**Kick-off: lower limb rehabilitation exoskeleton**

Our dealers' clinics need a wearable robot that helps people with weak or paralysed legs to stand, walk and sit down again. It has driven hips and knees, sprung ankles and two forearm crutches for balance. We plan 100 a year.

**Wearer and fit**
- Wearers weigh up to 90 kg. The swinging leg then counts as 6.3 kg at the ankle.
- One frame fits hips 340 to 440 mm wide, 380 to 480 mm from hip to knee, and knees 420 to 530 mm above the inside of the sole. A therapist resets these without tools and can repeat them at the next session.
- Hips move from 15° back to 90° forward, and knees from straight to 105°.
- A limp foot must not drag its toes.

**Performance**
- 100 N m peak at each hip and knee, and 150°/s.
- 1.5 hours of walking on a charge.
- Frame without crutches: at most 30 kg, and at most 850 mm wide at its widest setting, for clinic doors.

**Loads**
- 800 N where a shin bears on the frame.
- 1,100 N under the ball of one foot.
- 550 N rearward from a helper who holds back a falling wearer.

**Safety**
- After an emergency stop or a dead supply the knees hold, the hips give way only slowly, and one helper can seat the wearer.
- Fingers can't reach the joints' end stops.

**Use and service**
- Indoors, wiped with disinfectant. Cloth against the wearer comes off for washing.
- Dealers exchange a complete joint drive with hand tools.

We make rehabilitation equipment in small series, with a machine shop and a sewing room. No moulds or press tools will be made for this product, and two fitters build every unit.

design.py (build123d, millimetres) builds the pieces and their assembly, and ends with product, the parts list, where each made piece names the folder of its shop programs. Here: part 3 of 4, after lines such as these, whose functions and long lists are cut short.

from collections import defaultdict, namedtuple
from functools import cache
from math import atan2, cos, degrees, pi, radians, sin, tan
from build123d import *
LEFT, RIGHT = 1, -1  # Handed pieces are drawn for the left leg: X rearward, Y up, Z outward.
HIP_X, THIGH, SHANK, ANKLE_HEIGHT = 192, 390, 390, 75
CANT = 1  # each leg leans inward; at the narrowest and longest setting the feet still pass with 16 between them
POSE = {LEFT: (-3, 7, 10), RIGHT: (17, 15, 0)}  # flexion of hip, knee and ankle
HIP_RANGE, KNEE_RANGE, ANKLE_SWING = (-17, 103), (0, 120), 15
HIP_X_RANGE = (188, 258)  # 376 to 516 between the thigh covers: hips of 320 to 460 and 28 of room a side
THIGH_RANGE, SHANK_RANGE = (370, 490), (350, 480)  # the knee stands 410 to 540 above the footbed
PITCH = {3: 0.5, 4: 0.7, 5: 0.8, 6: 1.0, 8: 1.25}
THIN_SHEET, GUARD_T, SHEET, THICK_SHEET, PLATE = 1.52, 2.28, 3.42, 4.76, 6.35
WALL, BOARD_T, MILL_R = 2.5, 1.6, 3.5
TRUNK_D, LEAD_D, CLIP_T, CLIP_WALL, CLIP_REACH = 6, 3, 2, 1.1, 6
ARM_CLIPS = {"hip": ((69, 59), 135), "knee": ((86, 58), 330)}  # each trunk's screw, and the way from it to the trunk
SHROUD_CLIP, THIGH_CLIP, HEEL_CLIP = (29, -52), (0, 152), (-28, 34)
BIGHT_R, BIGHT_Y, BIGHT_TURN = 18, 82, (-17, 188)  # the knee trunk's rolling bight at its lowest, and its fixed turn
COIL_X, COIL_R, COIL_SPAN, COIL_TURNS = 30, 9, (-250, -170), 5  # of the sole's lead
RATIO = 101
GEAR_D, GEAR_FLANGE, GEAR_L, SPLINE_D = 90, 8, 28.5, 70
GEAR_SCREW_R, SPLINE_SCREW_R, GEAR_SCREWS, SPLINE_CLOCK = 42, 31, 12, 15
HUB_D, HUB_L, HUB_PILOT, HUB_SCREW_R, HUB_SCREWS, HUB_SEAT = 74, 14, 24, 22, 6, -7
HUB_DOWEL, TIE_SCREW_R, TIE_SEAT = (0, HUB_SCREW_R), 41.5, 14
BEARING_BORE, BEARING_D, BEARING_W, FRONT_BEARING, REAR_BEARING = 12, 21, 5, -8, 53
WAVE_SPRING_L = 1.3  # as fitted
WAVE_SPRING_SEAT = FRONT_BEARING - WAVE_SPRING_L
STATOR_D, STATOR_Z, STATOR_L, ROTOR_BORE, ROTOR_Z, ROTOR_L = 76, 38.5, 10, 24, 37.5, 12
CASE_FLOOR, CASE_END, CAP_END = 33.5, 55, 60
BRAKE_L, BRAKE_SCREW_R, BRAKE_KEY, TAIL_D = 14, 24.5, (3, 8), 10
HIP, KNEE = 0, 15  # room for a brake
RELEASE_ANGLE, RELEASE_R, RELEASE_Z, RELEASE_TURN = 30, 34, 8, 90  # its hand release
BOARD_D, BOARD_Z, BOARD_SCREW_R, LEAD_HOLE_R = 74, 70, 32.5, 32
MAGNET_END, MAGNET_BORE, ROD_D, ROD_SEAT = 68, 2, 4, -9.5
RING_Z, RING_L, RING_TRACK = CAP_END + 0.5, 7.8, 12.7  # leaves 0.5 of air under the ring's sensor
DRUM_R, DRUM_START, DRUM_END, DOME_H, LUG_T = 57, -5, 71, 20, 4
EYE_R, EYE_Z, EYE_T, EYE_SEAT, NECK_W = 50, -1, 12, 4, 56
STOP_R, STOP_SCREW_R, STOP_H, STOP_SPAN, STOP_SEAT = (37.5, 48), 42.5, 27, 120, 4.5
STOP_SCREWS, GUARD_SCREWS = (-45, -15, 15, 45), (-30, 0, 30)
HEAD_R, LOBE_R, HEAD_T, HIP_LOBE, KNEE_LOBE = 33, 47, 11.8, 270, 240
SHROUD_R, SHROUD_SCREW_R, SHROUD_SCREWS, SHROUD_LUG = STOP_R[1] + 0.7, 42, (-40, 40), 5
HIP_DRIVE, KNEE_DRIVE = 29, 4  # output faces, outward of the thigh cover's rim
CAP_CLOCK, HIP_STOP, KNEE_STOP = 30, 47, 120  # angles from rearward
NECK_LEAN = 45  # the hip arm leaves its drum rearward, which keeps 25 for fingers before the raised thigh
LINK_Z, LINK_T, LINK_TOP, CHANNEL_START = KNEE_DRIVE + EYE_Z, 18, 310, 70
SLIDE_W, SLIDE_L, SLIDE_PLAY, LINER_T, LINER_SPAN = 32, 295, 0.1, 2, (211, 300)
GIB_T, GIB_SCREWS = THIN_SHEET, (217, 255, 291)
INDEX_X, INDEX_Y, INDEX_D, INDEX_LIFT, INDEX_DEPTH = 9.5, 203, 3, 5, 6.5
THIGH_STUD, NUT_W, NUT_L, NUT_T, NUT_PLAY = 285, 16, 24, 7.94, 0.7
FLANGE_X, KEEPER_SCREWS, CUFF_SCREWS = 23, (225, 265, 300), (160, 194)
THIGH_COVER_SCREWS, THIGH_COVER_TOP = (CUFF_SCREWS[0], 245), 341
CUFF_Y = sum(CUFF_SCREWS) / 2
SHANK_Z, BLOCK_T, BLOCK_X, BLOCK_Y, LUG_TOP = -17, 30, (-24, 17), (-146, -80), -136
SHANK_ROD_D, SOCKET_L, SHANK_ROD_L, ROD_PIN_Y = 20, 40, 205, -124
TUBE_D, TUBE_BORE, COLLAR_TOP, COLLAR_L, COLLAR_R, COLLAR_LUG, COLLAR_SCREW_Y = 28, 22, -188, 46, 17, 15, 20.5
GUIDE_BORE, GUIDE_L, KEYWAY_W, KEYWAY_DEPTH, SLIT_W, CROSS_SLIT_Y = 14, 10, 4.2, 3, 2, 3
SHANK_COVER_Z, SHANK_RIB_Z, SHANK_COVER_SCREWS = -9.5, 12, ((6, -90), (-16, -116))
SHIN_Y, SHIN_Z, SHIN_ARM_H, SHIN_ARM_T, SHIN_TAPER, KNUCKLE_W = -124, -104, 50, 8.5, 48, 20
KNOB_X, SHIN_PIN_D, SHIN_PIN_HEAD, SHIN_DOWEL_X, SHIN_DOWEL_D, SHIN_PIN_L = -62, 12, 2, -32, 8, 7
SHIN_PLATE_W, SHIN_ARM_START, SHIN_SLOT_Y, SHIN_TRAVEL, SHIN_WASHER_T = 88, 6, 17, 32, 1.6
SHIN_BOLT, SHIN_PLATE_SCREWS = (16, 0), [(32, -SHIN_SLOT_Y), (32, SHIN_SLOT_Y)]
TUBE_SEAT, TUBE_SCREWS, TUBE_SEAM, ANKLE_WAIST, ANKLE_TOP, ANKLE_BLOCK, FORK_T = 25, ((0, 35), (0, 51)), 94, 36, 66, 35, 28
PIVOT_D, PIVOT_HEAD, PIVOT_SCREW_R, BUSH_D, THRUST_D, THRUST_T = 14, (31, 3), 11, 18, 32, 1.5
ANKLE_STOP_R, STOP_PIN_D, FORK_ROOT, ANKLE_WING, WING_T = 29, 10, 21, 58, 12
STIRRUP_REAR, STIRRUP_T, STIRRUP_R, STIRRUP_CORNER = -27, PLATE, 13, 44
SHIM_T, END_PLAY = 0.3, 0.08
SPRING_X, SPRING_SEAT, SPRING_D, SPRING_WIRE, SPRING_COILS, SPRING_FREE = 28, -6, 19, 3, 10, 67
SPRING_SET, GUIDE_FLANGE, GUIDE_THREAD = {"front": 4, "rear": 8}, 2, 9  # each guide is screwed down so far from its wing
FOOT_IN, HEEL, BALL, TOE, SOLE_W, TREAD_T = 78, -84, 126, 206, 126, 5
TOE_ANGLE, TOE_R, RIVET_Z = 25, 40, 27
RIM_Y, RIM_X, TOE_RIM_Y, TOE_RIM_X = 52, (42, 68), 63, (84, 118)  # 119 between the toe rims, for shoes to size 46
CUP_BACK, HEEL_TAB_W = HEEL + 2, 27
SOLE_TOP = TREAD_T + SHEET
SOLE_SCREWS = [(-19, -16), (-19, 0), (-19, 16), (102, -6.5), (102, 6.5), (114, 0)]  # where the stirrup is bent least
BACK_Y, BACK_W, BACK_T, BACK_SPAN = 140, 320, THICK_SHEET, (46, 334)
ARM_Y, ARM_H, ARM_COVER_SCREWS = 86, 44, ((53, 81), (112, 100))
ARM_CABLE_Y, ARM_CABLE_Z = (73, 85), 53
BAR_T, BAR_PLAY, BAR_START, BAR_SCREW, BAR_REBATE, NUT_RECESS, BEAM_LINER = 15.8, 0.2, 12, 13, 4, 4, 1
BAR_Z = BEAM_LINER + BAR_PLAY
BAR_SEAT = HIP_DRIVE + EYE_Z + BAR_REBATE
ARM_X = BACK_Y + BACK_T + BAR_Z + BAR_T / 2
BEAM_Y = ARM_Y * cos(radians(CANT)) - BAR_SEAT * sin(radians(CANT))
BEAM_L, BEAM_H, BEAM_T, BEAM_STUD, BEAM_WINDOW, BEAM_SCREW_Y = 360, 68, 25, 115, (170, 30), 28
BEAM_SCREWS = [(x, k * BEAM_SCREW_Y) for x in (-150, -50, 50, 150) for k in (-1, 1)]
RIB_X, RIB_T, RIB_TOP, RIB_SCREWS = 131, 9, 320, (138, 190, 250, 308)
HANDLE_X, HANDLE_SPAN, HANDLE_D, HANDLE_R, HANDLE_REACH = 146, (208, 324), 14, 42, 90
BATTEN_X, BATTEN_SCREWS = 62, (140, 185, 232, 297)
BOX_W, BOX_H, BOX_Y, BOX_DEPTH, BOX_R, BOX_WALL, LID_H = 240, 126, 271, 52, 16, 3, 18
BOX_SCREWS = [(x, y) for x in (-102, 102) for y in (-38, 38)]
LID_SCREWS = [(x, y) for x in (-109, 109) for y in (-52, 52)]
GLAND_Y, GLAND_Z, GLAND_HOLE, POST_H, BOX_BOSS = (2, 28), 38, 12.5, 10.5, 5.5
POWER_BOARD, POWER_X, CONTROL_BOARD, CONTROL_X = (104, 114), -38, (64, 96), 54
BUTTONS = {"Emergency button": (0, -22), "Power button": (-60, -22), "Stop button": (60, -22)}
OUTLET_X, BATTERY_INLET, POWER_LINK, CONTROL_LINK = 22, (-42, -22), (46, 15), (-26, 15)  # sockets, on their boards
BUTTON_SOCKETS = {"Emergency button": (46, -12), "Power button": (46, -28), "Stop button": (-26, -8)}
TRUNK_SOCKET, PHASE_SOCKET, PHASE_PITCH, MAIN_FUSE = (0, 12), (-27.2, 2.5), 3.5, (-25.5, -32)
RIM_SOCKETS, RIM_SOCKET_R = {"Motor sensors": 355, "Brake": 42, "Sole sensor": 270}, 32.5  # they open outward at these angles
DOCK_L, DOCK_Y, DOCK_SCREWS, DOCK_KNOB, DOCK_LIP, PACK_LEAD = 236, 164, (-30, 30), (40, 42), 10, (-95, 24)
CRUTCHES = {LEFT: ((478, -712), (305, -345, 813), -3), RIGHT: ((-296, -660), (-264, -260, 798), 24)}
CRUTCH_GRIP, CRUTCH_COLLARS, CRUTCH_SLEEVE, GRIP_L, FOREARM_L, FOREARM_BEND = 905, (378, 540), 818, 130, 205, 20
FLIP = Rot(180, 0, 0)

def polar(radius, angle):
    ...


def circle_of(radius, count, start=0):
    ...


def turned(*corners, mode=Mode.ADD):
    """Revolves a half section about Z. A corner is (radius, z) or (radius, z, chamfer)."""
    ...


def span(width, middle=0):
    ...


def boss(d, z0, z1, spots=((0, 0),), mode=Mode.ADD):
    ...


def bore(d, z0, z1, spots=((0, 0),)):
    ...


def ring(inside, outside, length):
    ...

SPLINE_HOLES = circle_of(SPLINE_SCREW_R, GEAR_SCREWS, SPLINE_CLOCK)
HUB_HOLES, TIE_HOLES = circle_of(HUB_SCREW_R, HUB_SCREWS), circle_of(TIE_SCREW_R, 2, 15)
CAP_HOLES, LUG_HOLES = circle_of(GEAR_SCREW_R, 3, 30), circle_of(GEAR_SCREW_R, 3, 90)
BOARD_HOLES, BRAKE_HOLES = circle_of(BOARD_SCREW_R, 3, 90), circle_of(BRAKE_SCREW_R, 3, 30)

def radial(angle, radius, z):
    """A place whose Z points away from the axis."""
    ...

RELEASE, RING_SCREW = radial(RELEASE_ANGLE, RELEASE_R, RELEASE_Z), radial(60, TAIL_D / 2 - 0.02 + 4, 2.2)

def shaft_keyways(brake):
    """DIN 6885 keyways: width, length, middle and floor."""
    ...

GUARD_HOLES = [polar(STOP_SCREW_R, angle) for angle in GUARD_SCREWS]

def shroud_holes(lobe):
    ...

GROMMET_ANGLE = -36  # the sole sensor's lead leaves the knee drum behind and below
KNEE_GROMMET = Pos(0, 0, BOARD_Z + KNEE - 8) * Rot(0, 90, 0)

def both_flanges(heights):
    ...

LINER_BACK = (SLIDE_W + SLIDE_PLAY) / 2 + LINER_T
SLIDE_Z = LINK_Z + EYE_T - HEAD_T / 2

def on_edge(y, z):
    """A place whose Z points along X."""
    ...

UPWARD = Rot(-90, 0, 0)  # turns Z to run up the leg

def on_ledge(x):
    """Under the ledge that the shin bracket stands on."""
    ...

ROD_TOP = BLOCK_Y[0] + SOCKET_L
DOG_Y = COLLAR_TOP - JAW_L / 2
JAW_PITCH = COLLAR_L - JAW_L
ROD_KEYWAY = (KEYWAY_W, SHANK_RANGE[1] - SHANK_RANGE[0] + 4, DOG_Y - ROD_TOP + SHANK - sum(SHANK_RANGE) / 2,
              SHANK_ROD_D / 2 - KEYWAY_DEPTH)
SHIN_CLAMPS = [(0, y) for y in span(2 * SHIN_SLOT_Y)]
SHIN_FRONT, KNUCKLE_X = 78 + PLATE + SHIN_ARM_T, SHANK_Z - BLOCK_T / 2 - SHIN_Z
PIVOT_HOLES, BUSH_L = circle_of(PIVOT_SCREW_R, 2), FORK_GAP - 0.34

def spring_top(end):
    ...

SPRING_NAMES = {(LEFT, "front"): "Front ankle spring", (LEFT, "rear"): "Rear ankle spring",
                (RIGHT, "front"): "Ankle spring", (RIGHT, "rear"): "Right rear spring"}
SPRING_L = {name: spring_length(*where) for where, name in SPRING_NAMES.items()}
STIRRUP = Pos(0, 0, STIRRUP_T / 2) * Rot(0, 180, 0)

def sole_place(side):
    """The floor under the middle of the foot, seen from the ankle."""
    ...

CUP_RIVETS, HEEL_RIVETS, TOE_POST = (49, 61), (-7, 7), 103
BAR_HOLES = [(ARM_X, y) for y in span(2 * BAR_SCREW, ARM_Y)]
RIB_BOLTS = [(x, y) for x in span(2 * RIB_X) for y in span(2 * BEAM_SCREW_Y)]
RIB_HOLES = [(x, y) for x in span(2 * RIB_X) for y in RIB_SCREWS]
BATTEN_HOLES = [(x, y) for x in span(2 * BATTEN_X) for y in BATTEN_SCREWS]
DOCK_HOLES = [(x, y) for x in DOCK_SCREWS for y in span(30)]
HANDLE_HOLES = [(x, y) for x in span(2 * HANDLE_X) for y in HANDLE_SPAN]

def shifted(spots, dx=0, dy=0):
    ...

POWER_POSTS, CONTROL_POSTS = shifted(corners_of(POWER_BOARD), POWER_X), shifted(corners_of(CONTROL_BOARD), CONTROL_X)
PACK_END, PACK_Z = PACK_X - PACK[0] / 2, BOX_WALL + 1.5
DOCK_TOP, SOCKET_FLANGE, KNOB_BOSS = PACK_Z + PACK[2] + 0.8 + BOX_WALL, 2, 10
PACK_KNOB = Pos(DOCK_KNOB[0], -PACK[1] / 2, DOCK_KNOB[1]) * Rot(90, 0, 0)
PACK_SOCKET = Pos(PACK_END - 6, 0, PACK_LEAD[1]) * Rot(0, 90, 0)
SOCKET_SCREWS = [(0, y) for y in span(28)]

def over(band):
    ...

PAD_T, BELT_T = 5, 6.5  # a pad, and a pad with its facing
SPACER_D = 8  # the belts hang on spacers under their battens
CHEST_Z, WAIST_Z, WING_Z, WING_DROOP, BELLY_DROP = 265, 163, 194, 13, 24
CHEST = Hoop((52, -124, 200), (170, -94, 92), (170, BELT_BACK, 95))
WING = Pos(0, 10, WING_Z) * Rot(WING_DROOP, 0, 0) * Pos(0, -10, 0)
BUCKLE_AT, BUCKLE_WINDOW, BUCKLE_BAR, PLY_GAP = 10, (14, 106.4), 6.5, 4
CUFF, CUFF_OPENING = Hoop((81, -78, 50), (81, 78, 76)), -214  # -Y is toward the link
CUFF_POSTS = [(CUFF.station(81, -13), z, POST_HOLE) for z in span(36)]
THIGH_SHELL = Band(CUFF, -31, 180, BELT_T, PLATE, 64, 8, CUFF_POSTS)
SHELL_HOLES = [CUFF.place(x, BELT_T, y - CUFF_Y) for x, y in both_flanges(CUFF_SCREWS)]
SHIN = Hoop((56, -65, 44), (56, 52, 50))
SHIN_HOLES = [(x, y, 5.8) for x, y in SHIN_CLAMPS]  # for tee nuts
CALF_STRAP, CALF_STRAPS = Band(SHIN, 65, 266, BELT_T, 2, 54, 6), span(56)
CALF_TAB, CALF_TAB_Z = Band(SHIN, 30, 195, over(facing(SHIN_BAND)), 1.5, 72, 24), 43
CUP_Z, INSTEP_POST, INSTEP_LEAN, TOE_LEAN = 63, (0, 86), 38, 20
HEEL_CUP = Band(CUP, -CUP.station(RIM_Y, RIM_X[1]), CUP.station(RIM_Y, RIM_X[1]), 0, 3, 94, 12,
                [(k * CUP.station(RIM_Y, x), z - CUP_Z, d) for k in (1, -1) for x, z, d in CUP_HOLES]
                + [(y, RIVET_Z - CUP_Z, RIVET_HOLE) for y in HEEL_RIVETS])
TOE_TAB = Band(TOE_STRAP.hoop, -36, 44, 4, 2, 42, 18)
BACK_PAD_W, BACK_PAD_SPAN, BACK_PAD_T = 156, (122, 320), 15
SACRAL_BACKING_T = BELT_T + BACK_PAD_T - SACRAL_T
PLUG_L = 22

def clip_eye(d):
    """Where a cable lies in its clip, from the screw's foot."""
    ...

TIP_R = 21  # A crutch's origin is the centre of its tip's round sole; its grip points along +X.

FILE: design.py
def make_bearing_inner_ring():
    with BuildPart() as race:
        turned((BEARING_BORE / 2, 0), (7.45, 0), (7.45, 2), (7.68, 2), (7.68, 3), (7.45, 3), (7.45, BEARING_W), (BEARING_BORE / 2, BEARING_W))
    return race.part


def make_bearing_outer_ring():
    with BuildPart() as race:
        turned((BEARING_D / 2, 0, 0.2), (7.48, 0), (7.48, 1.98), (7.71, 1.98), (7.71, 3.02), (7.48, 3.02), (7.48, BEARING_W),
               (BEARING_D / 2, BEARING_W, 0.2))
    return race.part


def make_wave_spring():
    """Holds the shaft against the cap when the joint is driven back and the wave generator pushes out of the flexspline."""
    return ring(16.6, 20.6, WAVE_SPRING_L)


def make_thrust_washer():
    return ring(BUSH_D + 0.25, THRUST_D, THRUST_T)


def make_ankle_shim():
    return ring(BUSH_D + 0.25, THRUST_D, SHIM_T)


def make_shin_washer():
    return ring(6.4, 18, SHIN_WASHER_T)


def make_belt_spacer():
    return ring(4.3, SPACER_D, BELT_T)


def make_insert():
    with BuildPart() as insert:
        boss(5, -6, 0)
        bore(4, -6, 0)
    return insert.part


# ---------------------------------------------------------------- Places, joins and order of assembly

PLACES, BODIES = defaultdict(list), defaultdict(list, frame=[])
JOINS, JOINTS, STOPS, COUPLES, DRIVES, SPRINGS, CABLES = [], [], [], [], [], [], []
OUT, IN, ABOVE, BELOW = (0, 0, 1), (0, 0, -1), (0, 1, 0), (0, -1, 0)
SIDES = {LEFT: "left", RIGHT: "right"}


def direction(place, way):
    return (place * Pos(*way)).position - place.position


def facing_out(z, spots):
    return [Pos(x, y, z) for x, y in spots]


def facing_in(z, spots):
    return [Pos(x, y, z) * FLIP for x, y in spots]


def join(kind, base, *others):
    JOINS.extend([other, base, kind] for other in others)


def latest(piece):
    return f"{piece}-{len(PLACES[piece])}"


class Stage:
    """A sub-assembly: its pieces are placed in one frame, in the order in which they go together."""

    def __init__(self, name, frame, body):
        self.name, self.frame, self.body, self.steps = name, frame, body, []

    def place(self, piece, at, body=None):
        PLACES[piece].append(self.frame * at)
        copy = latest(piece)
        BODIES[body or self.body].append(copy)
        return copy

    def step(self, copies, way, travel):
        self.steps.append({"put": copies, "from": direction(self.frame, way), "travel": travel} if self.steps else {"put": copies})
        return copies

    def put(self, piece, at=Pos(), way=OUT, travel=60, body=None):
        return self.step([self.place(piece, at, body)], way, travel)[0]

    def fasten(self, piece, places, travel=45, body=None):
        """Screws, pins or nuts that all come in along their own axis."""
        return self.step([self.place(piece, at, body) for at in places], direction(places[0], OUT), travel)

    def unit(self, parts, at, way, travel):
        return self.step([self.place(piece, at, body) for piece, body in parts], way, travel)

    def take(self, stage, way, travel):
        first = not self.steps
        self.steps.append({"group": stage.name, "steps": stage.steps})
        self.steps.append({"put": ["@" + stage.name], **({} if first else {"from": direction(self.frame, way), "travel": travel})})

    def lower(self, stage, *path):
        """Takes a sub-assembly that goes in by several moves, listed from its place outward."""
        self.steps += [{"group": stage.name, "steps": stage.steps},
                       {"put": ["@" + stage.name], "path": [direction(self.frame, move) for move in path]}]

    def sew(self, pieces, at, way, onto=None, travel=200):
        """Layers, each sewn to the one before."""
        # Flaps, wings, tabs and the free end of each belt and strap close with hook-and-loop
        copies = [self.put(piece, at, way, travel) for piece in pieces]
        for under, layer in zip([onto, *copies], copies):
            if under:
                join("sew", under, layer)
        return copies


def leg_frames(side, height):
    """Hip arm, thigh at the hip, thigh at the knee, shank at the knee, and ankle."""
    flexion, knee_flexion, _ = POSE[side]
    hip = Pos(side * HIP_X, 0, height) * Rot(0, side * CANT, 0) * Plane((0, 0, 0), (0, side, 0), (side, 0, 0)).location
    thigh = hip * Rot(0, 0, -side * flexion)
    knee = thigh * Pos(0, -THIGH, 0)
    shank = knee * Rot(0, 0, side * knee_flexion)
    return hip, thigh, knee, shank, shank * Pos(0, -SHANK, SHANK_Z)


def ankle_turn(side):
    return Rot(0, 0, -side * POSE[side][2])


HIP_Z = -(leg_frames(LEFT, 0)[4] * ankle_turn(LEFT) * sole_place(LEFT)).position.Z
TRUNK = Pos(0, 0, HIP_Z)
BACK = Plane((0, BACK_Y + BACK_T, HIP_Z), (-1, 0, 0), (0, 1, 0)).location
BOX, DOCK = BACK * Pos(0, BOX_Y), BACK * Pos(0, DOCK_Y)


def handed(side, angle):
    return angle if side == LEFT else 180 - angle


def build_drive(joint, frame, turned_frame, brake, fixed, moved, axis, side):
    """Motor, reducer, brake, encoders and board of one joint. The output stands in the turned frame."""
    stage, rotor, size = Stage(joint + " drive", frame, fixed), joint + " rotor", "Knee" if brake else "Hip"
    case = stage.put("Motor case")
    stator = stage.put("Stator", Pos(0, 0, STATOR_Z))
    join("glue", case, stator)
    join("press", case, stage.put("Shaft seal", Pos(0, 0, GEAR_L), IN))
    spindle = Stage(joint + " spindle", frame, rotor)
    shaft = spindle.put(size + " shaft")
    magnets = spindle.put("Rotor", Pos(0, 0, ROTOR_Z))
    join("glue", shaft, magnets)
    inner, _ = spindle.unit([("Bearing inner ring", rotor), ("Bearing outer ring", fixed)], Pos(0, 0, REAR_BEARING), OUT, 40)
    stage.take(spindle, OUT, 80)
    join("press", shaft, inner)
    cap = stage.put("Motor cap")
    join("press", cap, *stage.fasten("Lead grommet", facing_out(CAP_END, circle_of(LEAD_HOLE_R, 2))))
    stage.fasten("Cap screw M3x12", facing_out(CAP_END, CAP_HOLES))
    ways = shaft_keyways(brake)
    stage.put("Key 5x10", Pos(ways[0][3], 0, ways[0][2]), (1, 0, 0), body=rotor)
    wave = stage.put("Wave generator", way=IN, body=rotor)
    join("snap", shaft, stage.put("Circlip", Pos(0, 0, -1), IN, body=rotor))
    # Each bearing is pressed onto the shaft by its inner ring; cap and hub slide over the outer rings.
    inner, _ = stage.unit([("Bearing inner ring", rotor), ("Bearing outer ring", moved)], Pos(0, 0, FRONT_BEARING), IN, 30)
    join("press", shaft, inner)
    stage.put("Case O ring", Pos(0, 0, GEAR_L - 0.6), IN)
    turn = frame.inverse() * turned_frame
    _, spline = stage.step([stage.place("Flexspline", Pos()), stage.place("Circular spline", turn, moved)], IN, 60)
    stage.fasten("Cap screw M3x20", facing_in(TIE_SEAT, TIE_HOLES))  # they keep the drive shut while it is off its link
    stage.put("Hub O ring", Pos(0, 0, 0.6), IN, body=moved)
    output = Stage(joint + " output", turned_frame, moved)
    hub = output.put("Output hub")
    output.put("Wave spring", Pos(0, 0, WAVE_SPRING_SEAT))
    rod = output.put(size + " encoder rod")
    join("press", hub, rod)
    join("glue", rod, output.put("Encoder magnet", Pos(0, 0, MAGNET_END - 3 + brake)))
    stage.take(output, IN, 110)
    stage.fasten("Cap screw M3x12", [turn * at for at in facing_in(HUB_SEAT, SPLINE_HOLES)], body=moved)
    if brake:
        stage.put("Key 3x8", Pos(ways[1][3], 0, ways[1][2]), (1, 0, 0), body=rotor)
        seat, rearward = Pos(0, 0, CAP_END), Rot(0, 0, handed(side, RELEASE_ANGLE) - RELEASE_ANGLE)
        release, pivot = joint + " release", seat * rearward * RELEASE
        parts = [stage.place("Brake body", seat * rearward), stage.place("Brake cam", pivot, release)]
        stage.step([*parts, stage.place("Brake disc", seat, rotor)], OUT, 40)
        add_joint(release, "hinge", fixed, release, frame * pivot, OUT, (0, RELEASE_TURN), 0, parts, holds_by=parts)
        stage.fasten("Cap screw M3x20", facing_out(CAP_END + BRAKE_L, BRAKE_HOLES))
    stage.put("Encoder ring", Pos(0, 0, RING_Z + brake), body=rotor)
    stage.fasten("Set screw M3x4", [Pos(0, 0, RING_Z + brake) * RING_SCREW], body=rotor)
    stage.fasten(size + " standoff", facing_out(CAP_END, BOARD_HOLES))
    stage.put("Drive board", Pos(0, 0, BOARD_Z + brake))
    stage.fasten("Button screw M3x6", facing_out(BOARD_Z + BOARD_T + brake, BOARD_HOLES))
    JOINTS.append({"name": rotor, "type": "hinge", "on": fixed, "moves": rotor, "at": frame.position, "axis": axis})
    COUPLES.append({"follows": rotor, "drive": joint, "ratio": RATIO, "between": [wave, spline], "unit": True})
    # 0.73 and 1.45 N m at the motor, through 101:1 at 70 %; 3,200 rpm
    DRIVES.append({"joint": joint, "by": [stator, magnets], "rated": 50, "peak": 100, "speed": 190, "brake": bool(brake)})
    return stage


def mount_drive(stage, drive, z, clock, stop_angle):
    """Screws a drive and its stop arc to an eye."""
    stage.take(drive, OUT, 40)
    stage.fasten("Cap screw M3x30", facing_in(z + EYE_SEAT, circle_of(GEAR_SCREW_R, GEAR_SCREWS, clock)))
    face = z + EYE_Z - STOP_H
    stop = stage.put("Stop arc", Pos(0, 0, face) * Rot(0, 0, stop_angle), IN)
    stage.fasten("Cap screw M4x30", facing_in(face + STOP_SEAT, [polar(STOP_SCREW_R, stop_angle + a) for a in STOP_SCREWS]))
    return stop


def fit_guard(stage, z, stop_angle, body):
    at = Pos(0, 0, z + EYE_Z - STOP_H - GUARD_T) * Rot(0, 0, stop_angle)
    stage.put("Joint guard", at, IN, 20, body)
    stage.fasten("Sunk screw M3x8", [at * spot for spot in facing_in(0, GUARD_HOLES)], 20, body)


def fit_shroud(stage, piece, z, lobe):
    stage.put(piece, Pos(0, 0, z) * Rot(0, 0, lobe))
    stage.fasten("Cap screw M3x12", facing_out(z - HUB_L + SHROUD_LUG, shroud_holes(lobe)))


def pin_hub(stage, z, body):
    join("press", latest("Output hub"), stage.put("Dowel 5x16", Pos(*HUB_DOWEL, z - HUB_L - 7), IN, body=body))


def close_drive(stage, piece, at, cap_clock, brake):
    shell = stage.put(piece, at, travel=120)
    stage.fasten("Cap screw M3x16", [at * spot for spot in facing_out(CAP_END + LUG_T, LUG_HOLES)])
    join("snap", shell, stage.put("Drum cap", at * Pos(0, 0, DRUM_END + brake) * Rot(0, 0, cap_clock)))
    return shell


def add_joint(name, kind, on, moves, frame, way, limits, drawn, stop, **more):
    """A joint whose limits count from zero and which is drawn at a value between them."""
    reach = [limit - drawn for limit in limits]
    JOINTS.append({"name": name, "type": kind, "on": on, "moves": moves, "at": frame.position, "axis": direction(frame, way),
                   "range": reach, **more})
    STOPS.extend({"joint": name, "at": end, "between": stop} for end in reach)


def foot_raised(side):
    return {SIDES[side] + " knee": 80}


def heel_clip(side):
    return Plane((HEEL_CLIP[0], side * (RIM_Y + HEEL_CUP.thickness), HEEL_CLIP[1]), (-1, 0, 0), (0, side, 0)).location


def sole_plug(side):
    return Pos((heel_clip(side) * Pos(clip_eye(TRUNK_D))).position)


def post_strap(stage, places, grip):
    """Screw posts, which let a strap come off for washing."""
    stage.fasten("Strap post", places, 10)
    stage.fasten("Strap screw", [at * Pos(0, 0, -grip) * FLIP for at in places], 12)

def build_foot(side, ankle):
    name, sole = SIDES[side], sole_place(side)
    stage = Stage(name + " sole", ankle * ankle_turn(side) * sole, name + " foot")
    bracket = stage.put(name.title() + " stirrup", sole.inverse() * STIRRUP)
    join("press", bracket, *stage.fasten("Ankle bush", [sole.inverse()]))
    for turn in (Rot(), FLIP):
        for piece, z in (("Ankle shim", 0), ("Thrust washer", SHIM_T)):
            stage.fasten(piece, [sole.inverse() * turn * Pos(0, 0, STIRRUP_T / 2 + z)], 20)
    plate = stage.put("Foot plate", Pos(0, 0, TREAD_T), IN)
    stage.fasten("Sunk screw M4x8", facing_in(TREAD_T, SOLE_SCREWS))
    sensor = stage.put("Sole sensor", Pos(0, 0, SOLE_TOP))
    join("glue", sensor, stage.put("Heel pad", Pos(0, 0, SOLE_TOP + 0.8)))
    join("glue", plate, sensor, stage.put("Insole", Pos(0, 0, SOLE_TOP)), stage.put("Tread", way=IN))

    def wall(k, y, spots):
        return [Pos(x, k * y, z) * Rot(90 * k, 0, 0) for x, z in spots]

    stage.put("Heel cup", Pos(0, 0, CUP_Z) * Rot(0, 0, -90), travel=120)
    for k in (1, -1):
        stage.fasten("Cup rivet", wall(k, RIM_Y - SHEET, [(x, RIVET_Z) for x in CUP_RIVETS]), 20)
    stage.fasten("Cup rivet", [Pos(CUP_BACK + SHEET, 0, 0) * on_edge(y, RIVET_Z) for y in HEEL_RIVETS], 20)
    join("clamp", stage.put("Trunk clip", heel_clip(side), (-1, 0, 0)), stage.put("Sole plug", sole_plug(side), travel=90))
    stage.fasten("Clip rivet", wall(side, RIM_Y, [HEEL_CLIP]), 20)
    for strap, spot, lean, inside, thickness in (("Toe", (TOE_POST, RIVET_Z), TOE_LEAN, TOE_RIM_Y - SHEET, SHEET),
                                                 ("Instep", INSTEP_POST, INSTEP_LEAN, RIM_Y, HEEL_CUP.thickness)):
        at = Pos(spot[0], 0, spot[1]) * Rot(0, lean, 0) * Plane((0, 0, 0), (0, -side, 0), (side, 0, 0)).location
        top = direction(at, BELOW)
        halves = [stage.sew([strap + " strap", strap + " facing"], at * Rot(0, turn, 0), top, travel=130)[1] for turn in (0, 180)]
        tab, _ = stage.sew([strap + " tab", strap + " tab facing"], at, top, halves[0], 130)
        join("sew", halves[1], tab)  # hook-and-loop
        for k in (1, -1):
            grip = thickness + TOE_TAB.lift
            post_strap(stage, [at * FLIP for at in wall(k, inside + grip, [spot])], grip)
    return stage, bracket


def build_ankle(side, ankle):
    name = SIDES[side]
    lower, foot = name + " shank slide", name + " foot"
    stage = Stage(name + " ankle", ankle, lower)
    body = stage.put("Ankle body")
    for x, end in zip(span(2 * side * SPRING_X), SPRING_SET):
        piece, top = SPRING_NAMES[side, end], spring_top(end)
        stage.fasten("Set screw M6x25", [Pos(x, top + GUIDE_FLANGE - GUIDE_THREAD + 25, 0) * UPWARD])
        stage.put("Spring guide", Pos(x, top + GUIDE_FLANGE, 0) * UPWARD, BELOW, 100)
        spring = stage.put(piece, Pos(x, top - SPRING_L[piece], 0) * UPWARD, BELOW, 100)
        SPRINGS.append({"copy": spring, "from": [foot, (ankle * ankle_turn(side) * Pos(x, SPRING_SEAT)).position],
                        "to": [lower, (ankle * Pos(x, top)).position]})
    # The stirrup comes up into the fork along the springs, with their screws backed off until pivot and stop pin are in.
    sole, bracket = build_foot(side, ankle)
    stage.take(sole, BELOW, 170)
    stage.put("Ankle pivot")
    stage.fasten("Sunk screw M3x8", facing_out(FORK_T / 2 + PIVOT_HEAD[1], PIVOT_HOLES))
    pin = stage.put("Dowel 10x28", Pos(0, -ANKLE_STOP_R, -FORK_T / 2))
    tube = stage.put("Shank tube", Pos(0, TUBE_SEAT, 0) * UPWARD * Rot(0, 0, -90), ABOVE)
    join("glue", body, tube)
    join("press", body, pin)
    stage.fasten("Button screw M4x6", facing_out(ANKLE_BLOCK / 2, TUBE_SCREWS))
    return stage, tube, [bracket, pin]


def build_shin_pad(side, shank):
    stage = Stage(SIDES[side] + " shin pad", shank, SIDES[side] + " shank")
    bracket = Plane((-side * SHIN_FRONT, SHIN_Y, SHIN_Z), OUT, (side, 0, 0)).location
    leg, rearward = Plane((0, SHIN_Y, SHIN_Z), (0, 0, side), ABOVE).location, (side, 0, 0)
    stage.put("Shin arm", bracket)
    stage.put("Shin plate", bracket * Pos(0, 0, SHIN_ARM_T), rearward)
    stage.fasten("Sunk screw M4x12", [bracket * at for at in facing_out(SHIN_ARM_T + PLATE, SHIN_PLATE_SCREWS)])
    for piece, z in (("Shin washer", 0), ("Shin screw", -SHIN_WASHER_T)):
        stage.fasten(piece, [bracket * at for at in facing_in(z, [SHIN_BOLT])])
    band = Stage(SIDES[side] + " shin band", shank, stage.body)
    outward = Rot(0, 90 - 90 * side, 0)
    belt, cloth = band.sew(["Shin band", "Shin band facing"], leg * outward, ABOVE)
    band.sew(["Calf tab", "Calf tab facing"], leg * Pos(0, 0, CALF_TAB_Z) * outward, ABOVE, cloth)
    for z in CALF_STRAPS:
        band.sew(["Calf facing", "Calf strap"], leg * Pos(0, 0, z) * outward, ABOVE if z > 0 else BELOW, belt)
    stage.take(band, rearward, 120)
    shell = stage.put("Shin shell", leg, ABOVE, 180)
    stage.fasten("Tee nut", [leg * SHIN.place(station, BELT_T, z) * FLIP for station, z, _ in SHIN_HOLES])
    stage.fasten("Button screw M4x12", [bracket * at for at in facing_in(SHIN_ARM_T, SHIN_CLAMPS)])
    lining = Stage(SIDES[side] + " shin lining", shank, stage.body)
    _, cloth = lining.sew(["Shin pad", "Shin facing"], leg, ABOVE)
    stage.lower(lining, (2 * side, 0, 0), (0, 200, 0))
    join("sew", shell, cloth)  # hook-and-loop, so that the lining can be washed
    return stage


def build_shank(side, shank, ankle):
    name = SIDES[side]
    upper, lower = name + " shank", name + " shank slide"
    stage = Stage(name + " lower leg", shank, upper)
    head = stage.put(name.title() + " shank head")
    fit_shroud(stage, "Knee shroud", KNEE_DRIVE, handed(side, KNEE_LOBE))
    join("press", head, stage.put("Shin pin", on_ledge(side * KNOB_X), BELOW), stage.put("Dowel 8x20", on_ledge(side * SHIN_DOWEL_X), BELOW))
    along = Pos(0, ROD_TOP, SHANK_Z) * UPWARD * Rot(0, 0, 90)
    rod = stage.put("Shank rod", along, BELOW)
    join("glue", head, rod)
    join("press", head, stage.put("Dowel 5x28", Pos(0, ROD_PIN_Y, SHANK_Z - 14)))
    seat = Pos(0, COLLAR_TOP - COLLAR_L, SHANK_Z) * UPWARD * Rot(0, 0, 180)
    collar = stage.put("Shank collar", seat, BELOW, 120, lower)
    dog, = stage.fasten("Dog screw", [Pos(0, DOG_Y, SHANK_Z - ROD_KEYWAY[3] - 0.3) * FLIP], body=lower)
    stage.put("Guide bush", along * Pos(0, 0, -SHANK_ROD_L - GUIDE_L), BELOW)
    join("snap", rod, stage.put("Circlip", along * Pos(0, 0, -SHANK_ROD_L - GUIDE_L - 1), BELOW))
    foot, tube, ankle_stop = build_ankle(side, ankle)
    stage.take(foot, BELOW, 140)
    lever_at, screw_at = (Pos(0, y, SHANK_Z + COLLAR_SCREW_Y) * Rot(0, 90 * side, 0) for y in (DOG_Y, DOG_Y - JAW_PITCH))
    for piece, at in (("Cap screw M6x40", screw_at), ("Shank lever", lever_at)):
        stage.fasten(piece, [at * Pos(0, 0, COLLAR_LUG)], 60, lower)
        stage.fasten("Lock nut", [at * Pos(0, 0, -COLLAR_LUG) * FLIP], 14, lower)
    join("clamp", collar, tube)
    add_joint(name + " shank length", "slide", upper, lower, shank * seat, IN, SHANK_RANGE, SHANK, [dog, rod],
              holds_by=[collar, rod], after=foot_raised(side))
    add_joint(name + " ankle", "hinge", lower, name + " foot", ankle, (0, 0, -side), span(2 * ANKLE_SWING), POSE[side][2], ankle_stop,
              after=foot_raised(side))
    return stage, head


def build_thigh(side, knee, shank, ankle):
    """The thigh link with the knee drive and all that hangs from it."""
    name = SIDES[side]
    thigh, below = name + " thigh", name + " shank"
    stage = Stage(name + " knee and shank", knee, thigh)
    stage.put("Thigh link")
    drive = build_drive(name + " knee", knee * Pos(0, 0, KNEE_DRIVE), shank * Pos(0, 0, KNEE_DRIVE), KNEE,
                        thigh, below, direction(knee, (0, 0, side)), side)
    stop = mount_drive(stage, drive, KNEE_DRIVE, 0, handed(side, KNEE_STOP))
    stage.frame = shank
    pin_hub(stage, KNEE_DRIVE, below)
    lower_leg, head = build_shank(side, shank, ankle)
    stage.take(lower_leg, IN, 40)
    stage.fasten("Sunk screw M5x20", facing_in(KNEE_DRIVE - HUB_L - HEAD_T, HUB_HOLES), 25, below)
    stage.frame = knee
    fit_guard(stage, KNEE_DRIVE, handed(side, KNEE_STOP), thigh)
    add_joint(name + " knee", "hinge", thigh, below, knee, (0, 0, side), KNEE_RANGE, POSE[side][1], [head, stop])
    return stage


def fit_thigh_cuff(stage, side):
    cuff = Plane((0, CUFF_Y, LINK_Z - SHEET - over(THIGH_SHELL) + CUFF.place(0).position.Y), (side, 0, 0), (0, side, 0)).location
    stage.put("Thigh shell", cuff, IN)
    stage.fasten("Sunk screw M4x16", [cuff * at * FLIP for at in SHELL_HOLES])
    pad = Stage(SIDES[side] + " thigh cuff", stage.frame, stage.body)
    pad.sew(["Thigh pad", "Thigh strap", "Thigh tail", "Thigh loop"], cuff, ABOVE)
    stage.take(pad, ABOVE, 80)
    post_strap(stage, [cuff * CUFF.place(station, over(THIGH_SHELL), z) for station, z, _ in CUFF_POSTS], over(THIGH_SHELL) - PAD_T)


def hip_seat(side):
    """Where the hip's drive and drum stand on the arm."""
    return Pos(0, 0, HIP_DRIVE) * Rot(0, 0, -side * NECK_LEAN)


def arm_clip(side, trunk):
    (x, y), angle = ARM_CLIPS[trunk]
    return Pos(side * x, y, HIP_DRIVE + EYE_Z + EYE_T) * Rot(0, 0, handed(side, angle))


def shroud_clip(side):
    return Pos(side * SHROUD_CLIP[0], SHROUD_CLIP[1], HIP_DRIVE - HUB_L) * Rot(0, 0, handed(side, 0)) * FLIP


def thigh_clip(side):
    return Pos(*THIGH_CLIP, LINK_Z + LINK_T) * Rot(0, 0, handed(side, 180))


def fit_clip(stage, at, fastener):
    stage.fasten("Trunk clip", [at])
    stage.fasten(fastener, [at * Pos(0, 0, CLIP_T)])


def build_leg(side):
    name, hand = SIDES[side], SIDES[side].title()
    hip, thigh, knee, shank, ankle = leg_frames(side, HIP_Z)
    arm, upper, lower = name + " hip arm", name + " thigh slide", name + " thigh"
    stage = Stage(name + " leg", hip, arm)
    stage.put(hand + " hip arm")
    bar_at = hip.inverse() * BACK * Pos(0, BEAM_Y, BAR_Z + BAR_T / 2) * Rot(0, 90 + 90 * side, 0)
    bar = stage.put("Width slide", bar_at, IN)
    join("press", bar, stage.put("Dowel 6x20", Pos(side * ARM_X, ARM_Y, BAR_SEAT - 13)))
    stage.fasten("Cap screw M8x25", facing_out(HIP_DRIVE + EYE_Z + EYE_T, [(side * x, y) for x, y in BAR_HOLES]))
    drive = build_drive(name + " hip", hip * hip_seat(side), thigh * Pos(0, 0, HIP_DRIVE), HIP,
                        arm, upper, direction(hip, (0, 0, -side)), side)
    stop = mount_drive(stage, drive, HIP_DRIVE, -side * NECK_LEAN, handed(side, HIP_STOP))
    close_drive(stage, "Hip drum", hip_seat(side), 0, HIP)
    for trunk in ARM_CLIPS:
        fit_clip(stage, arm_clip(side, trunk), "Button screw M4x8")
    stage.put(hand + " arm cover", way=ABOVE)
    stage.fasten("Button screw M4x12", facing_out(HIP_DRIVE + EYE_Z + EYE_T + 4, [(side * x, y) for x, y in ARM_COVER_SCREWS]))

    stage.frame, stage.body = thigh, upper
    pin_hub(stage, HIP_DRIVE, upper)
    shrouded = Stage(name + " shrouded slide", thigh, upper)
    slide = shrouded.put("Thigh slide")
    fit_shroud(shrouded, "Hip shroud", HIP_DRIVE, HIP_LOBE)
    join("press", latest("Hip shroud"), *shrouded.fasten("Insert", [shroud_clip(side)]))  # knurled and melted in
    fit_clip(shrouded, shroud_clip(side), "Button screw M4x8")
    stage.take(shrouded, IN, 60)
    stage.fasten("Sunk screw M5x20", facing_in(HIP_DRIVE - HUB_L - HEAD_T, HUB_HOLES))
    stage.frame = hip
    fit_guard(stage, HIP_DRIVE, handed(side, HIP_STOP), arm)
    add_joint(name + " hip", "hinge", arm, upper, hip, (0, 0, -side), HIP_RANGE, POSE[side][0], [slide, stop])

    stage.frame, stage.body = knee, lower
    stage.take(build_thigh(side, knee, shank, ankle), BELOW, 235)
    for k in (1, -1):
        stage.put("Slide liner", Pos(k * (SLIDE_W + SLIDE_PLAY) / 2, 0, SLIDE_Z) * Rot(0, 90 * k, 0), IN)
    stage.put("Slide gib", Pos(LINER_BACK, 0) * on_edge(0, SLIDE_Z), IN)
    stage.fasten("Set screw M5x8", [Pos(LINER_BACK + GIB_T + 8, 0) * on_edge(y, SLIDE_Z) for y in GIB_SCREWS], 20)
    index, at = name + " thigh index", Pos(side * INDEX_X, INDEX_Y, LINK_Z + LINK_T)
    plunger = stage.unit([("Index body", lower), ("Index pin", index)], at, OUT, 30)
    add_joint(index, "slide", lower, index, knee * at, OUT, (0, INDEX_LIFT), 0, plunger, holds_by=plunger)
    stage.put("Slide nut", Pos(0, THIGH_STUD, HIP_DRIVE - HUB_L - HEAD_T) * FLIP, IN)
    lever, = stage.fasten("Thigh lever", [Pos(0, THIGH_STUD, LINK_Z + LINK_T)])
    stage.put("Keeper plate", Pos(0, 0, LINK_Z - SHEET), IN)
    stage.fasten("Sunk screw M4x12", facing_in(LINK_Z - SHEET, both_flanges(KEEPER_SCREWS)))
    add_joint(name + " thigh length", "slide", upper, lower, knee * Pos(0, THIGH_STUD, LINK_Z + EYE_T / 2), BELOW, THIGH_RANGE, THIGH,
              [lever, slide], holds_by=[plunger[1], slide], after=foot_raised(side) | {index: INDEX_LIFT})
    shell = close_drive(stage, hand + " knee drum", Pos(0, 0, KNEE_DRIVE), side * CAP_CLOCK, KNEE)
    grommet = Pos(0, 0, KNEE_DRIVE) * Rot(0, 0, handed(side, GROMMET_ANGLE)) * KNEE_GROMMET * Pos(0, 0, DRUM_R - WALL)
    join("snap", shell, *stage.fasten("Grommet", [grommet]))
    release = radial(handed(side, RELEASE_ANGLE), RELEASE_R, KNEE_DRIVE + CAP_END + RELEASE_Z)
    join("press", latest("Brake cam"), *stage.fasten("Brake lever", [release], body=name + " knee release"))
    fit_clip(stage, thigh_clip(side), "Button screw M4x6")
    stage.put(hand + " thigh cover", travel=130)
    stage.fasten("Button screw M4x12", facing_out(LINK_Z + LINK_T + 4, both_flanges(THIGH_COVER_SCREWS)))
    fit_thigh_cuff(stage, side)

    stage.frame, stage.body = shank, name + " shank"
    stage.put(hand + " shank cover", travel=130)
    stage.fasten("Button screw M4x12", facing_out(SHANK_Z + BLOCK_T / 2 + 4, [(side * x, y) for x, y in SHANK_COVER_SCREWS]))
    stage.lower(build_shin_pad(side, shank), (0, 11, 0), (-150 * side, 0, 0))
    stage.fasten("Shin knob", [on_ledge(side * KNOB_X) * Pos(0, 0, -SHIN_PIN_HEAD) * FLIP], 35)
    return stage, bar


def build_control_box():
    stage = Stage("control box", BOX, "frame")
    box = stage.put("Control box")
    join("press", box, *stage.fasten("Insert", facing_out(BOX_DEPTH, LID_SCREWS)))  # knurled and melted in
    for k in (1, -1):
        walls = [Pos(k * BOX_W / 2, y, GLAND_Z) * Rot(0, 90 * k, 0) for y in GLAND_Y]
        stage.fasten("Gland", walls)
        stage.fasten("Gland nut", [at * Pos(0, 0, -BOX_WALL) * FLIP for at in walls], 12)
    stage.put("Power board", Pos(POWER_X, 0, POST_H))
    stage.put("Controller board", Pos(CONTROL_X, 0, POST_H))
    stage.fasten("Tapping screw", facing_out(POST_H + BOARD_T, POWER_POSTS + CONTROL_POSTS), 60)
    return stage


def build_dock():
    stage = Stage("dock", DOCK, "frame")
    stage.put("Battery dock")
    stage.put("Battery socket", PACK_SOCKET, (1, 0, 0), 200)
    stage.fasten("Tapping screw", [PACK_SOCKET * at for at in facing_out(SOCKET_FLANGE, SOCKET_SCREWS)], 200)
    return stage


def build_lid():
    stage = Stage("lid", BOX * Pos(0, 0, BOX_DEPTH), "frame")
    stage.put("Control lid")
    for button, spot in BUTTONS.items():
        stage.put(button, Pos(*spot, LID_H))
    stage.fasten("Panel nut", facing_in(LID_H - BOX_WALL, BUTTONS.values()))
    return stage


def fit_belts(stage):
    forward = (0, -1, 0)
    chest = Stage("chest belt", TRUNK * Pos(0, 0, CHEST_Z), "frame")
    chest.put("Chest buckle", CHEST.place(BUCKLE_AT, BELT_T))
    belt = chest.place("Chest belt", Pos())
    chest.steps.append({"put": [belt], "in_place": "threaded"})
    chest_pad, = chest.sew(["Chest pad"], Pos(), OUT, belt)
    for layers in (["Buckle tab"], ["Chest hook"], ["Chest flap", "Chest flap facing", "Chest loop"]):
        chest.sew(layers, Pos(), OUT, belt)
    waist = Stage("waist belt", TRUNK, "frame")
    waist_pad, _ = waist.sew(["Waist pad", "Waist facing"], Pos(0, 0, WAIST_Z), OUT)
    upward, belly = direction(WING, OUT), WING * Pos(0, 0, -BELLY_DROP)
    front = Stage("belly part", TRUNK, "frame")
    webbing = front.put("Waist webbing", WING)
    front.sew(["Belly facing", "Belly pad"], belly, -upward, webbing)
    front.sew(["Belly panel", "Panel facing"], belly, -upward, webbing)
    for turn in (0, 180):
        front.sew(["Waist loop"], WING * Pos(0, 0, -10) * Rot(0, turn, 0), upward, webbing)
        hook, = front.sew(["Waist hook"], WING * Rot(0, turn, 0), upward, webbing)
        _, wing = waist.sew(["Wing facing", "Waist wing"], WING * Rot(0, turn, 0), upward, waist_pad)
        join("sew", wing, hook)  # hook-and-loop
    waist.take(front, upward, 200)
    harness, inside = Stage("harness", BACK, "frame"), -BACK_T - BELT_T
    harness.take(waist, ABOVE, 140)
    harness.take(chest, ABOVE, 140)
    harness.fasten("Belt spacer", facing_in(-BACK_T, BATTEN_HOLES))
    for x in span(2 * BATTEN_X):
        harness.put("Belt batten", Pos(x, 0, inside - THIN_SHEET), IN)
    cushion = harness.put("Back cushion", Pos(0, 0, inside - BACK_PAD_T), IN, 40)
    cloth = harness.put("Back cloth", Pos(0, 0, inside - BACK_PAD_T - 2), IN, 40)
    join("glue", cushion, chest_pad, waist_pad, cloth)
    cushion = harness.put("Sacral cushion", Pos(0, 0, inside - BACK_PAD_T), OUT, 40)
    join("glue", cushion, cloth, harness.put("Sacral backing", Pos(0, 0, -BACK_T - SACRAL_BACKING_T), OUT, 40))
    stage.take(harness, IN, 30)
    stage.fasten("Button screw M4x12", facing_in(inside - THIN_SHEET, BATTEN_HOLES))


def add_crutch(robot, side):
    (x, y), hand, turn = CRUTCHES[side]
    shaft = (Vector(hand) - Vector(x, y, TIP_R)).normalized()
    robot.frame = Plane((x, y, TIP_R), Vector(1, 0, 0).cross(shaft), shaft).location * Rot(0, 0, -side * turn)
    parts = [robot.place("Crutch " + part, Pos()) for part in ("tip", "shaft", "head")]
    robot.step([*parts, robot.place("Crutch reflector", on_edge(0, CRUTCH_GRIP) * Pos(0, 0, GRIP_L))], (1, 0, 0), 100)
    if side == RIGHT:
        join("clamp", parts[-1], robot.put("Crutch remote", on_edge(0, CRUTCH_GRIP), IN))


def build_robot():
    stage = Stage("robot", BACK, "frame")
    stage.put("Crossbeam", Pos(0, BEAM_Y))
    liner = stage.put("Beam liner", Pos(0, BEAM_Y, BAR_Z + BAR_T), IN)
    for side, name in SIDES.items():
        leg, bar = build_leg(side)
        stage.take(leg, (-side, 0, 0), 160)
        stud = Pos(-side * BEAM_STUD, BEAM_Y) * Rot(0, 0, 90 * side)
        stage.put("Slide nut", stud * Pos(0, 0, BAR_Z + NUT_RECESS) * FLIP, IN, 20)
        lever, = stage.fasten("Width lever", [stud * Pos(0, 0, BEAM_T)])
        add_joint(name + " hip width", "slide", "frame", name + " hip arm", BACK * Pos(-side * BEAM_STUD, BEAM_Y, BAR_T / 2),
                  (-side, 0, 0), HIP_X_RANGE, HIP_X, [bar, lever], holds_by=[liner, bar])
    stage.put("Plate liner", Pos(0, BEAM_Y), IN, 20)
    stage.put("Back plate", Pos(0, 0, -BACK_T), IN, 20)
    stage.fasten("Sunk screw M5x12", facing_in(-BACK_T, shifted(BEAM_SCREWS, dy=BEAM_Y)))
    for x in span(2 * RIB_X):
        stage.put("Back rib", Pos(x, 0) * Rot(0, -90, 0))
    stage.fasten("Sunk screw M5x40", facing_in(-BACK_T, shifted(RIB_BOLTS, dy=BEAM_Y)))
    stage.fasten("Sunk screw M5x16", facing_in(-BACK_T, RIB_HOLES))
    stage.frame = DOCK
    stage.take(build_dock(), OUT, 80)
    stage.fasten("Sunk screw M4x8", facing_out(PACK_Z - 1, DOCK_HOLES), 70)
    stage.frame = BOX
    stage.take(build_control_box(), OUT, 80)
    stage.fasten("Button screw M4x10", facing_out(BOX_BOSS, BOX_SCREWS), 60)
    stage.take(build_lid(), OUT, 40)
    stage.fasten("Button screw M4x12", facing_out(BOX_DEPTH + 6, LID_SCREWS))
    stage.frame = BACK
    for x in span(2 * HANDLE_X):
        stage.put("Helper handle", Pos(x, 0))
    stage.fasten("Button screw M6x16", facing_in(-BACK_T, HANDLE_HOLES))
    fit_belts(stage)
    stage.frame = DOCK
    stage.steps.append({"put": [stage.place("Battery", Pos())], "path": [direction(DOCK, way) for way in ((DOCK_LIP + 1, 0, 0), (0, 0, 100))]})
    stage.fasten("Battery knob", [PACK_KNOB * Pos(0, 0, KNOB_BOSS)], 25)
    for side in SIDES:
        add_crutch(stage, side)
    return stage.steps


def copies(name, piece):
    return [at * piece for at in PLACES[name]]


# ---------------------------------------------------------------- Cables

def cable(d, *stretches, finish="black rubber"):
    """A stretch is a body, a frame and points. A point is (x, y, z) or (x, y, z, heading)."""
    points = [(body, (frame * Pos(*p[:3])).position, direction(frame, p[3]) if p[3:] else None)
              for body, frame, *spots in stretches for p in spots]
    through = []
    for k, (body, here, heading) in enumerate(points):
        legs = [b[1] - a[1] for a, b in zip(points[max(k - 1, 0):k + 1], points[max(k, 1):k + 2])]
        through.append([body, here, (heading or sum((leg.normalized() for leg in legs), Vector())).normalized()])
    CABLES.append({"d": d, "finish": finish, "through": through})


def through_clip(body, frame, d, way):
    x, _, z = clip_eye(d)
    return body, frame, *[(x, way * y, z, (0, way, 0)) for y in span(14)]


def round_the_drive(body, frame, side, brake):
    """A trunk's way from the drum's notch, between case and drum and over the sole sensor's socket, to its own on the board."""
    r, plug = DRUM_R - WALL - TRUNK_D / 2 - 0.8, BOARD_Z + brake + BOARD_T + 4
    turns = [(r, 134, 25), (r, 156, 31), (r, 184, 39), (r, 212, 48), (r, 236, 60 + brake * 0.6), (46, 252, plug - 3), (34, 264, plug + 4)]
    return (body, frame, (-19 * side, 50.5, 23, (-0.75 * side, -1, 0)),
            *[(*polar(radius, handed(side, angle)), z) for radius, angle, z in turns],
            (0, -14, plug + 4, ABOVE), (*TRUNK_SOCKET, plug, ABOVE))


def into_socket(socket, brake):
    """The end of a lead: it comes round the board's edge and into a socket on top."""
    angle, z = RIM_SOCKETS[socket], BOARD_Z + brake + BOARD_T + 2
    return (*polar(RIM_SOCKET_R + 3, angle), z, (*polar(-1, angle), 0))


def lay_motor_leads(body, frame, brake):
    winding, board = STATOR_Z + STATOR_L + 3.5, BOARD_Z + brake
    for k, (x, y) in zip((1, 0, -1), shifted(circle_of(1.3, 3, 60), -LEAD_HOLE_R)):
        pin = PHASE_SOCKET[1] + k * PHASE_PITCH
        cable(2, (body, frame, (x, y, winding, OUT), (x, y, CAP_END, OUT), (-40, pin, CAP_END + 6, (-1, 0, 0.2)),
                  (-50, pin, board, OUT), *[(x, pin, board + BOARD_T + 2.6, (1, 0, 0)) for x in (-42, -35)]), finish="red rubber")
    cable(2.5, (body, frame, (LEAD_HOLE_R, 0, winding, OUT), (LEAD_HOLE_R, 0, CAP_END, OUT), (40, 3, CAP_END + 6, (1, 0, 0.2)),
                (49, -1, board, OUT), into_socket("Motor sensors", brake)))
    if brake:
        angle = RIM_SOCKETS["Brake"]
        cable(2, (body, frame, (*polar(24, angle + 8), CAP_END + BRAKE_L, OUT), (*polar(34, angle + 8), board - 6),
                  (*polar(46, angle + 3), board - 1, OUT), into_socket("Brake", brake)), finish="blue rubber")


def lay_leg_cables(side):
    name = SIDES[side]
    hip, swung, knee, shank, ankle = leg_frames(side, HIP_Z)
    arm, slide, thigh = name + " hip arm", name + " thigh slide", name + " thigh"
    hip_drive, knee_drive = hip * hip_seat(side), knee * Pos(0, 0, KNEE_DRIVE)
    forward, (lower, upper) = (-side, 0, 0), [(y, ARM_CABLE_Z) for y in ARM_CABLE_Y]

    def mirrored(*points):
        return [(side * x, *rest) for x, *rest in points]

    def from_box(y, x):
        outlet = POWER_X - side * OUTLET_X
        return ("frame", BOX, (outlet, y, POST_H + BOARD_T, OUT), (outlet, y, GLAND_Z - 19, OUT), (outlet - side * 19, y, GLAND_Z, forward),
                *mirrored((-BOX_W / 2 + 12, y, GLAND_Z, forward), (-HANDLE_X, y, GLAND_Z, forward), (-x, y + HANDLE_X - x, GLAND_Z, BELOW),
                          (-x, -120, GLAND_Z + 12)))

    cable(TRUNK_D, from_box(GLAND_Y[1], 176),
          (arm, hip, *mirrored((235, 100, -8), (250, 86, 22), (220, *upper, forward), (124, *upper, forward))),
          (arm, hip, *mirrored((96, 84, 50))),
          through_clip(arm, hip * arm_clip(side, "hip"), TRUNK_D, side),
          round_the_drive(arm, hip_drive, side, HIP))
    # The loop behind the hip hangs between a clip on the arm and one on the shroud, so no length setting draws on it.
    # It is 230 long and needs 210 when the wearer sits. In the thigh cover a bight rolls by half of the length setting.
    back, near = LINK_Z + LINK_T + clip_eye(TRUNK_D)[2], -clip_eye(TRUNK_D)[0]
    bight = BIGHT_Y + (THIGH - THIGH_RANGE[0]) / 2
    cable(TRUNK_D, from_box(GLAND_Y[0], 167),
          (arm, hip, *mirrored((232, 86, -14), (250, 73, 22), (220, *lower, forward), (127, *lower, forward))),
          through_clip(arm, hip * arm_clip(side, "knee"), TRUNK_D, -side),
          (arm, hip, *mirrored((87, 31, 44, BELOW))),
          (arm, swung, *mirrored((122, -46, 22, BELOW), (101, -67, 16, forward), (80, -46, 12, ABOVE))),
          (slide, swung, *mirrored((59, -24, 11, forward))),
          through_clip(slide, swung * shroud_clip(side), TRUNK_D, side),
          (thigh, knee, *mirrored((37, 285, 12, BELOW), (35, 200, back, BELOW), (34, 160, back),
                                  (near + 2 * BIGHT_R, bight, back, BELOW), (near + BIGHT_R, bight - BIGHT_R, back, forward),
                                  (near, bight, back, ABOVE))),
          through_clip(thigh, knee * thigh_clip(side), TRUNK_D, -side),
          (thigh, knee, *mirrored((BIGHT_TURN[0] + BIGHT_R, BIGHT_TURN[1], back, ABOVE), (BIGHT_TURN[0], BIGHT_TURN[1] + BIGHT_R, back, forward),
                                  (BIGHT_TURN[0] - BIGHT_R, BIGHT_TURN[1], back, BELOW), (-33, 152, back), (-15, 70, 26, BELOW))),
          round_the_drive(thigh, knee_drive, side, KNEE))
    for body, frame, brake in ((arm, hip_drive, HIP), (thigh, knee_drive, KNEE)):
        lay_motor_leads(body, frame, brake)
    outward, level = (*polar(1, handed(side, GROMMET_ANGLE)), 0), KNEE_GROMMET.position.Z
    sole, plug = ankle * ankle_turn(side) * sole_place(side), sole_plug(side).position
    # Behind the shank tube the sole's lead is coiled. The coil draws out by 150, for the length setting and the ankle's swing.
    quarters, (low, high) = 4 * COIL_TURNS, COIL_SPAN
    rise = (high - low) / quarters
    helix = [(COIL_X + x, low + k * rise, SHANK_Z + z, (-side * z, rise * 2 / pi, x))
             for k in range(quarters + 1) for x, z in [polar(COIL_R, 90 * k)]]
    cable(LEAD_D,
          (name + " foot", sole, (plug.X, plug.Y, plug.Z + PLUG_L / 2, OUT), (-44, side * 66, 76), (-46, side * 66, 104)),
          (name + " shank", shank, *mirrored((42, low - 30, SHANK_Z - 13, ABOVE), *helix, (34, high + 20, -6, ABOVE),
                                             (29, -120, -7.5, ABOVE), (29, -88, -5, ABOVE), (58, -58, 0))),
          (thigh, knee, *mirrored((76, -50, 25), (64, -48, 62))),
          (thigh, knee_drive, *[(outward[0] * r, outward[1] * r, level, -Vector(outward)) for r in (62, 50)],
           *mirrored((26, -31, level + 1), (17, -43, level + 5), (6, -46, level + 10)), into_socket("Sole sensor", KNEE)))
    cable(2, (name + " foot", sole, (plug.X, plug.Y, plug.Z - PLUG_L / 2, IN), (plug.X, side * 49.5, SOLE_TOP + 1.2, (0, -side, 0))))

def lay_cables():
    for side in SIDES:
        lay_leg_cables(side)
    top = POST_H + BOARD_T
    inlet, link = shifted([BATTERY_INLET, POWER_LINK], POWER_X)
    for k, colour in ((1, "red"), (-1, "black")):
        (x, z), pin = (PACK_LEAD[0] + 2.3 * k, PACK_LEAD[1]), (inlet[0], inlet[1] - 3.6 * k)
        cable(4, ("frame", DOCK, (PACK_END - 15, 3.6 * k, z, (-1, 0, 0)), (x, 18, z, ABOVE)),
              ("frame", BOX, (x, -58, z, ABOVE), (pin[0] - 8 + k, pin[1] - 11, 39 - 2 * k), (*pin, top + 14, IN), (*pin, top, IN)),
              finish=colour + " rubber")
    start, end = link[0], CONTROL_X + CONTROL_LINK[0]
    for y in range(link[1] - 6, link[1] + 7, 2):  # seven cores from board to board
        cable(1.4, ("frame", BOX, (start, y, top, OUT), (start, y, top + 10, OUT), ((start + end) / 2, y, top + 20, (1, 0, 0)),
                    (end, y, top + 10, IN), (end, y, top, IN)))
    for button, (x, y) in BUTTONS.items():
        socket, = shifted([BUTTON_SOCKETS[button]], CONTROL_X if button == "Stop button" else POWER_X)
        tail = BOX_DEPTH + LID_H - (28 if button == "Emergency button" else 24)
        cable(2, ("frame", BOX, (x, y, tail, IN), ((x + socket[0]) / 2, (y + socket[1]) / 2, tail - 5), (*socket, top + 12, IN), (*socket, top, IN)))


# ---------------------------------------------------------------- Pieces

def made(material, finish, *names, **more):
    return {name: {"folder": name.lower().replace(" ", "_"), "material": material, "finish": finish, **more} for name in names}


def bought(name, finish, grams, material="steel", **more):
    return {"bought": name, "finish": finish, "material": material, "grams": grams, **more}


def thread(male, d, z0, z1, spots=((0, 0),), pitch=None):
    return [{"male": male, "d": d, "pitch": pitch or PITCH[d], "from": [x, y, z0], "to": [x, y, z1]} for x, y in spots]


def thread_at(place, d, depth):
    return {"male": False, "d": d, "pitch": PITCH[d], "from": place.position, "to": (place * Pos(0, 0, -depth)).position}


RED, GOLD, SILVER = "#e81c1c paint", "#b8996a anodised aluminium", "anodised aluminium"
DARK_CLOTH, GREY_CLOTH = "#4c4c54 fabric", "#a4a9b0 fabric"
REDUCER = "strain wave reducer, hat type, size 20, 100:1, with cross roller bearing, 52 N m rated, 107 peak"
MOTOR = "frameless brushless motor 76 x 10, 24 V 260 W, 0.73 N m rated, 1.45 peak, with Hall sensors and thermistor"
BRAKE = "spring-applied brake 56 x 14, 24 V 6 W, 1.3 N m, with latching hand release"
PLUNGER = "spring-loaded index plunger M8, hardened pin 3, with rest position"
CRUTCH = "telescopic forearm crutch"

PIECES = {
    **made("aluminium 6061-T6", SILVER, "Motor case", "Motor cap", "Crossbeam", "Shin plate", "Back plate", "Back rib", "Spring guide"),
    **made("aluminium 6061-T6", GOLD, "Joint guard"),
    **made("aluminium 7075-T6", GOLD, "Output hub", "Thigh slide", "Thigh link", "Left shank head", "Right shank head", "Shank rod",
           "Left hip arm", "Right hip arm", "Shank tube", "Shank collar"),
    **made("aluminium 7075-T6", SILVER, "Stop arc", "Width slide", "Ankle body", "Shin arm"),
    **made("aluminium 5052-H32", SILVER, "Keeper plate", "Thigh shell", "Helper handle"),
    **made("aluminium 5052-H32", "black anodised aluminium", "Foot plate"),
    **made("alloy steel 42CrMo4", "blackened steel", "Hip shaft", "Knee shaft"),
    **made("stainless steel 303", "stainless steel", "Shin pin"),
    **made("stainless steel 420", "stainless steel", "Ankle pivot"),
    **made("phosphor bronze", "bronze", "Ankle bush"),
    **made("stainless steel 304", "stainless steel", "Belt batten", "Chest buckle", "Slide gib"),
    **made("alloy steel 42CrMo4", "zinc steel", "Left stirrup", "Right stirrup"),
    **made("mild steel S235", "zinc steel", "Slide nut"),
    **made("spring steel", "zinc steel", *SPRING_L),
    **made("brass C360", "brass", "Hip encoder rod", "Knee encoder rod"),
    **made("acetal (POM)", "white plastic", "Slide liner", "Guide bush", "Beam liner", "Plate liner"),
    **made("PA12", RED, "Hip drum", "Left knee drum", "Right knee drum", "Left thigh cover", "Right thigh cover",
           "Left shank cover", "Right shank cover"),
    **made("PA12", "#c9cdd6 paint", "Drum cap", "Left arm cover", "Right arm cover", "Control box", "Control lid", "Battery dock",
           "Knee shroud"),
    **made("PA12", "#b8996a paint", "Hip shroud"),
    **made("ABS", "#b6bfd0 plastic", "Shin shell"),
    **made("ABS", "black plastic", "Heel cup"),
    **made("rubber", "black rubber", "Tread", "Insole", "Heel pad"),
    **made("foam", "#1e1e24 fabric", "Back cushion", "Sacral cushion"),
    **made("fabric", "#1e1e24 fabric", "Sacral backing", "Buckle tab", "Chest hook"),
    **made("fabric", DARK_CLOTH, "Chest pad", "Chest flap", "Waist pad", "Belly pad", "Waist wing", "Belly panel", "Thigh pad",
           "Shin pad", "Shin band", "Calf strap", "Toe strap", "Toe tab", "Instep strap", "Instep tab", "Back cloth", "Calf tab"),
    **made("fabric", GREY_CLOTH, "Chest belt", "Chest flap facing", "Waist facing", "Belly facing", "Wing facing", "Panel facing",
           "Shin facing", "Calf facing", "Toe facing", "Toe tab facing", "Instep facing", "Instep tab facing", "Calf tab facing"),
    **made("fabric", "#8f9494 fabric", "Waist webbing", "Waist hook", "Thigh strap", "Thigh tail", "Shin band facing"),
    **made("fabric", "#ced2d2 fabric", "Chest loop", "Waist loop", "Thigh loop"),
    **made("FR4", "green plastic", "Drive board", "Power board", "Controller board"),
    "Flexspline": bought(REDUCER, "steel", 290),
    "Circular spline": bought(REDUCER, "steel", 340, threads=thread(False, 3, 0, 7, SPLINE_HOLES)),
    "Wave generator": bought(REDUCER, "steel", 100),
    "Stator": bought(MOTOR, "copper", 270),
    "Rotor": bought(MOTOR, "blackened steel", 100),
    "Brake body": bought(BRAKE, "zinc steel", 135),
    "Brake cam": bought(BRAKE, "steel", 3),
    "Brake lever": bought("push-on wing knob 20 for a square shaft", "black plastic", 4, "PA6"),
    "Index body": bought(PLUNGER, "zinc steel", 7, threads=thread(True, 8, 0, -5.6)),
    "Index pin": bought(PLUNGER, "black plastic", 4),
    "Brake disc": bought(BRAKE, "blackened steel", 25),
    "Encoder ring": bought("magnetic encoder ring 29.4 x 10, 40 axial poles of 2 mm, on a hub", "black plastic", 9, "aluminium",
                           threads=[thread_at(RING_SCREW, 3, 4)]),
    "Encoder magnet": bought("NdFeB ring magnet 4.5 x 2 x 3, magnetised across", "chrome", 0.3),
    "Bearing inner ring": {"bought": "BEARING 6801"},  # sealed on both sides
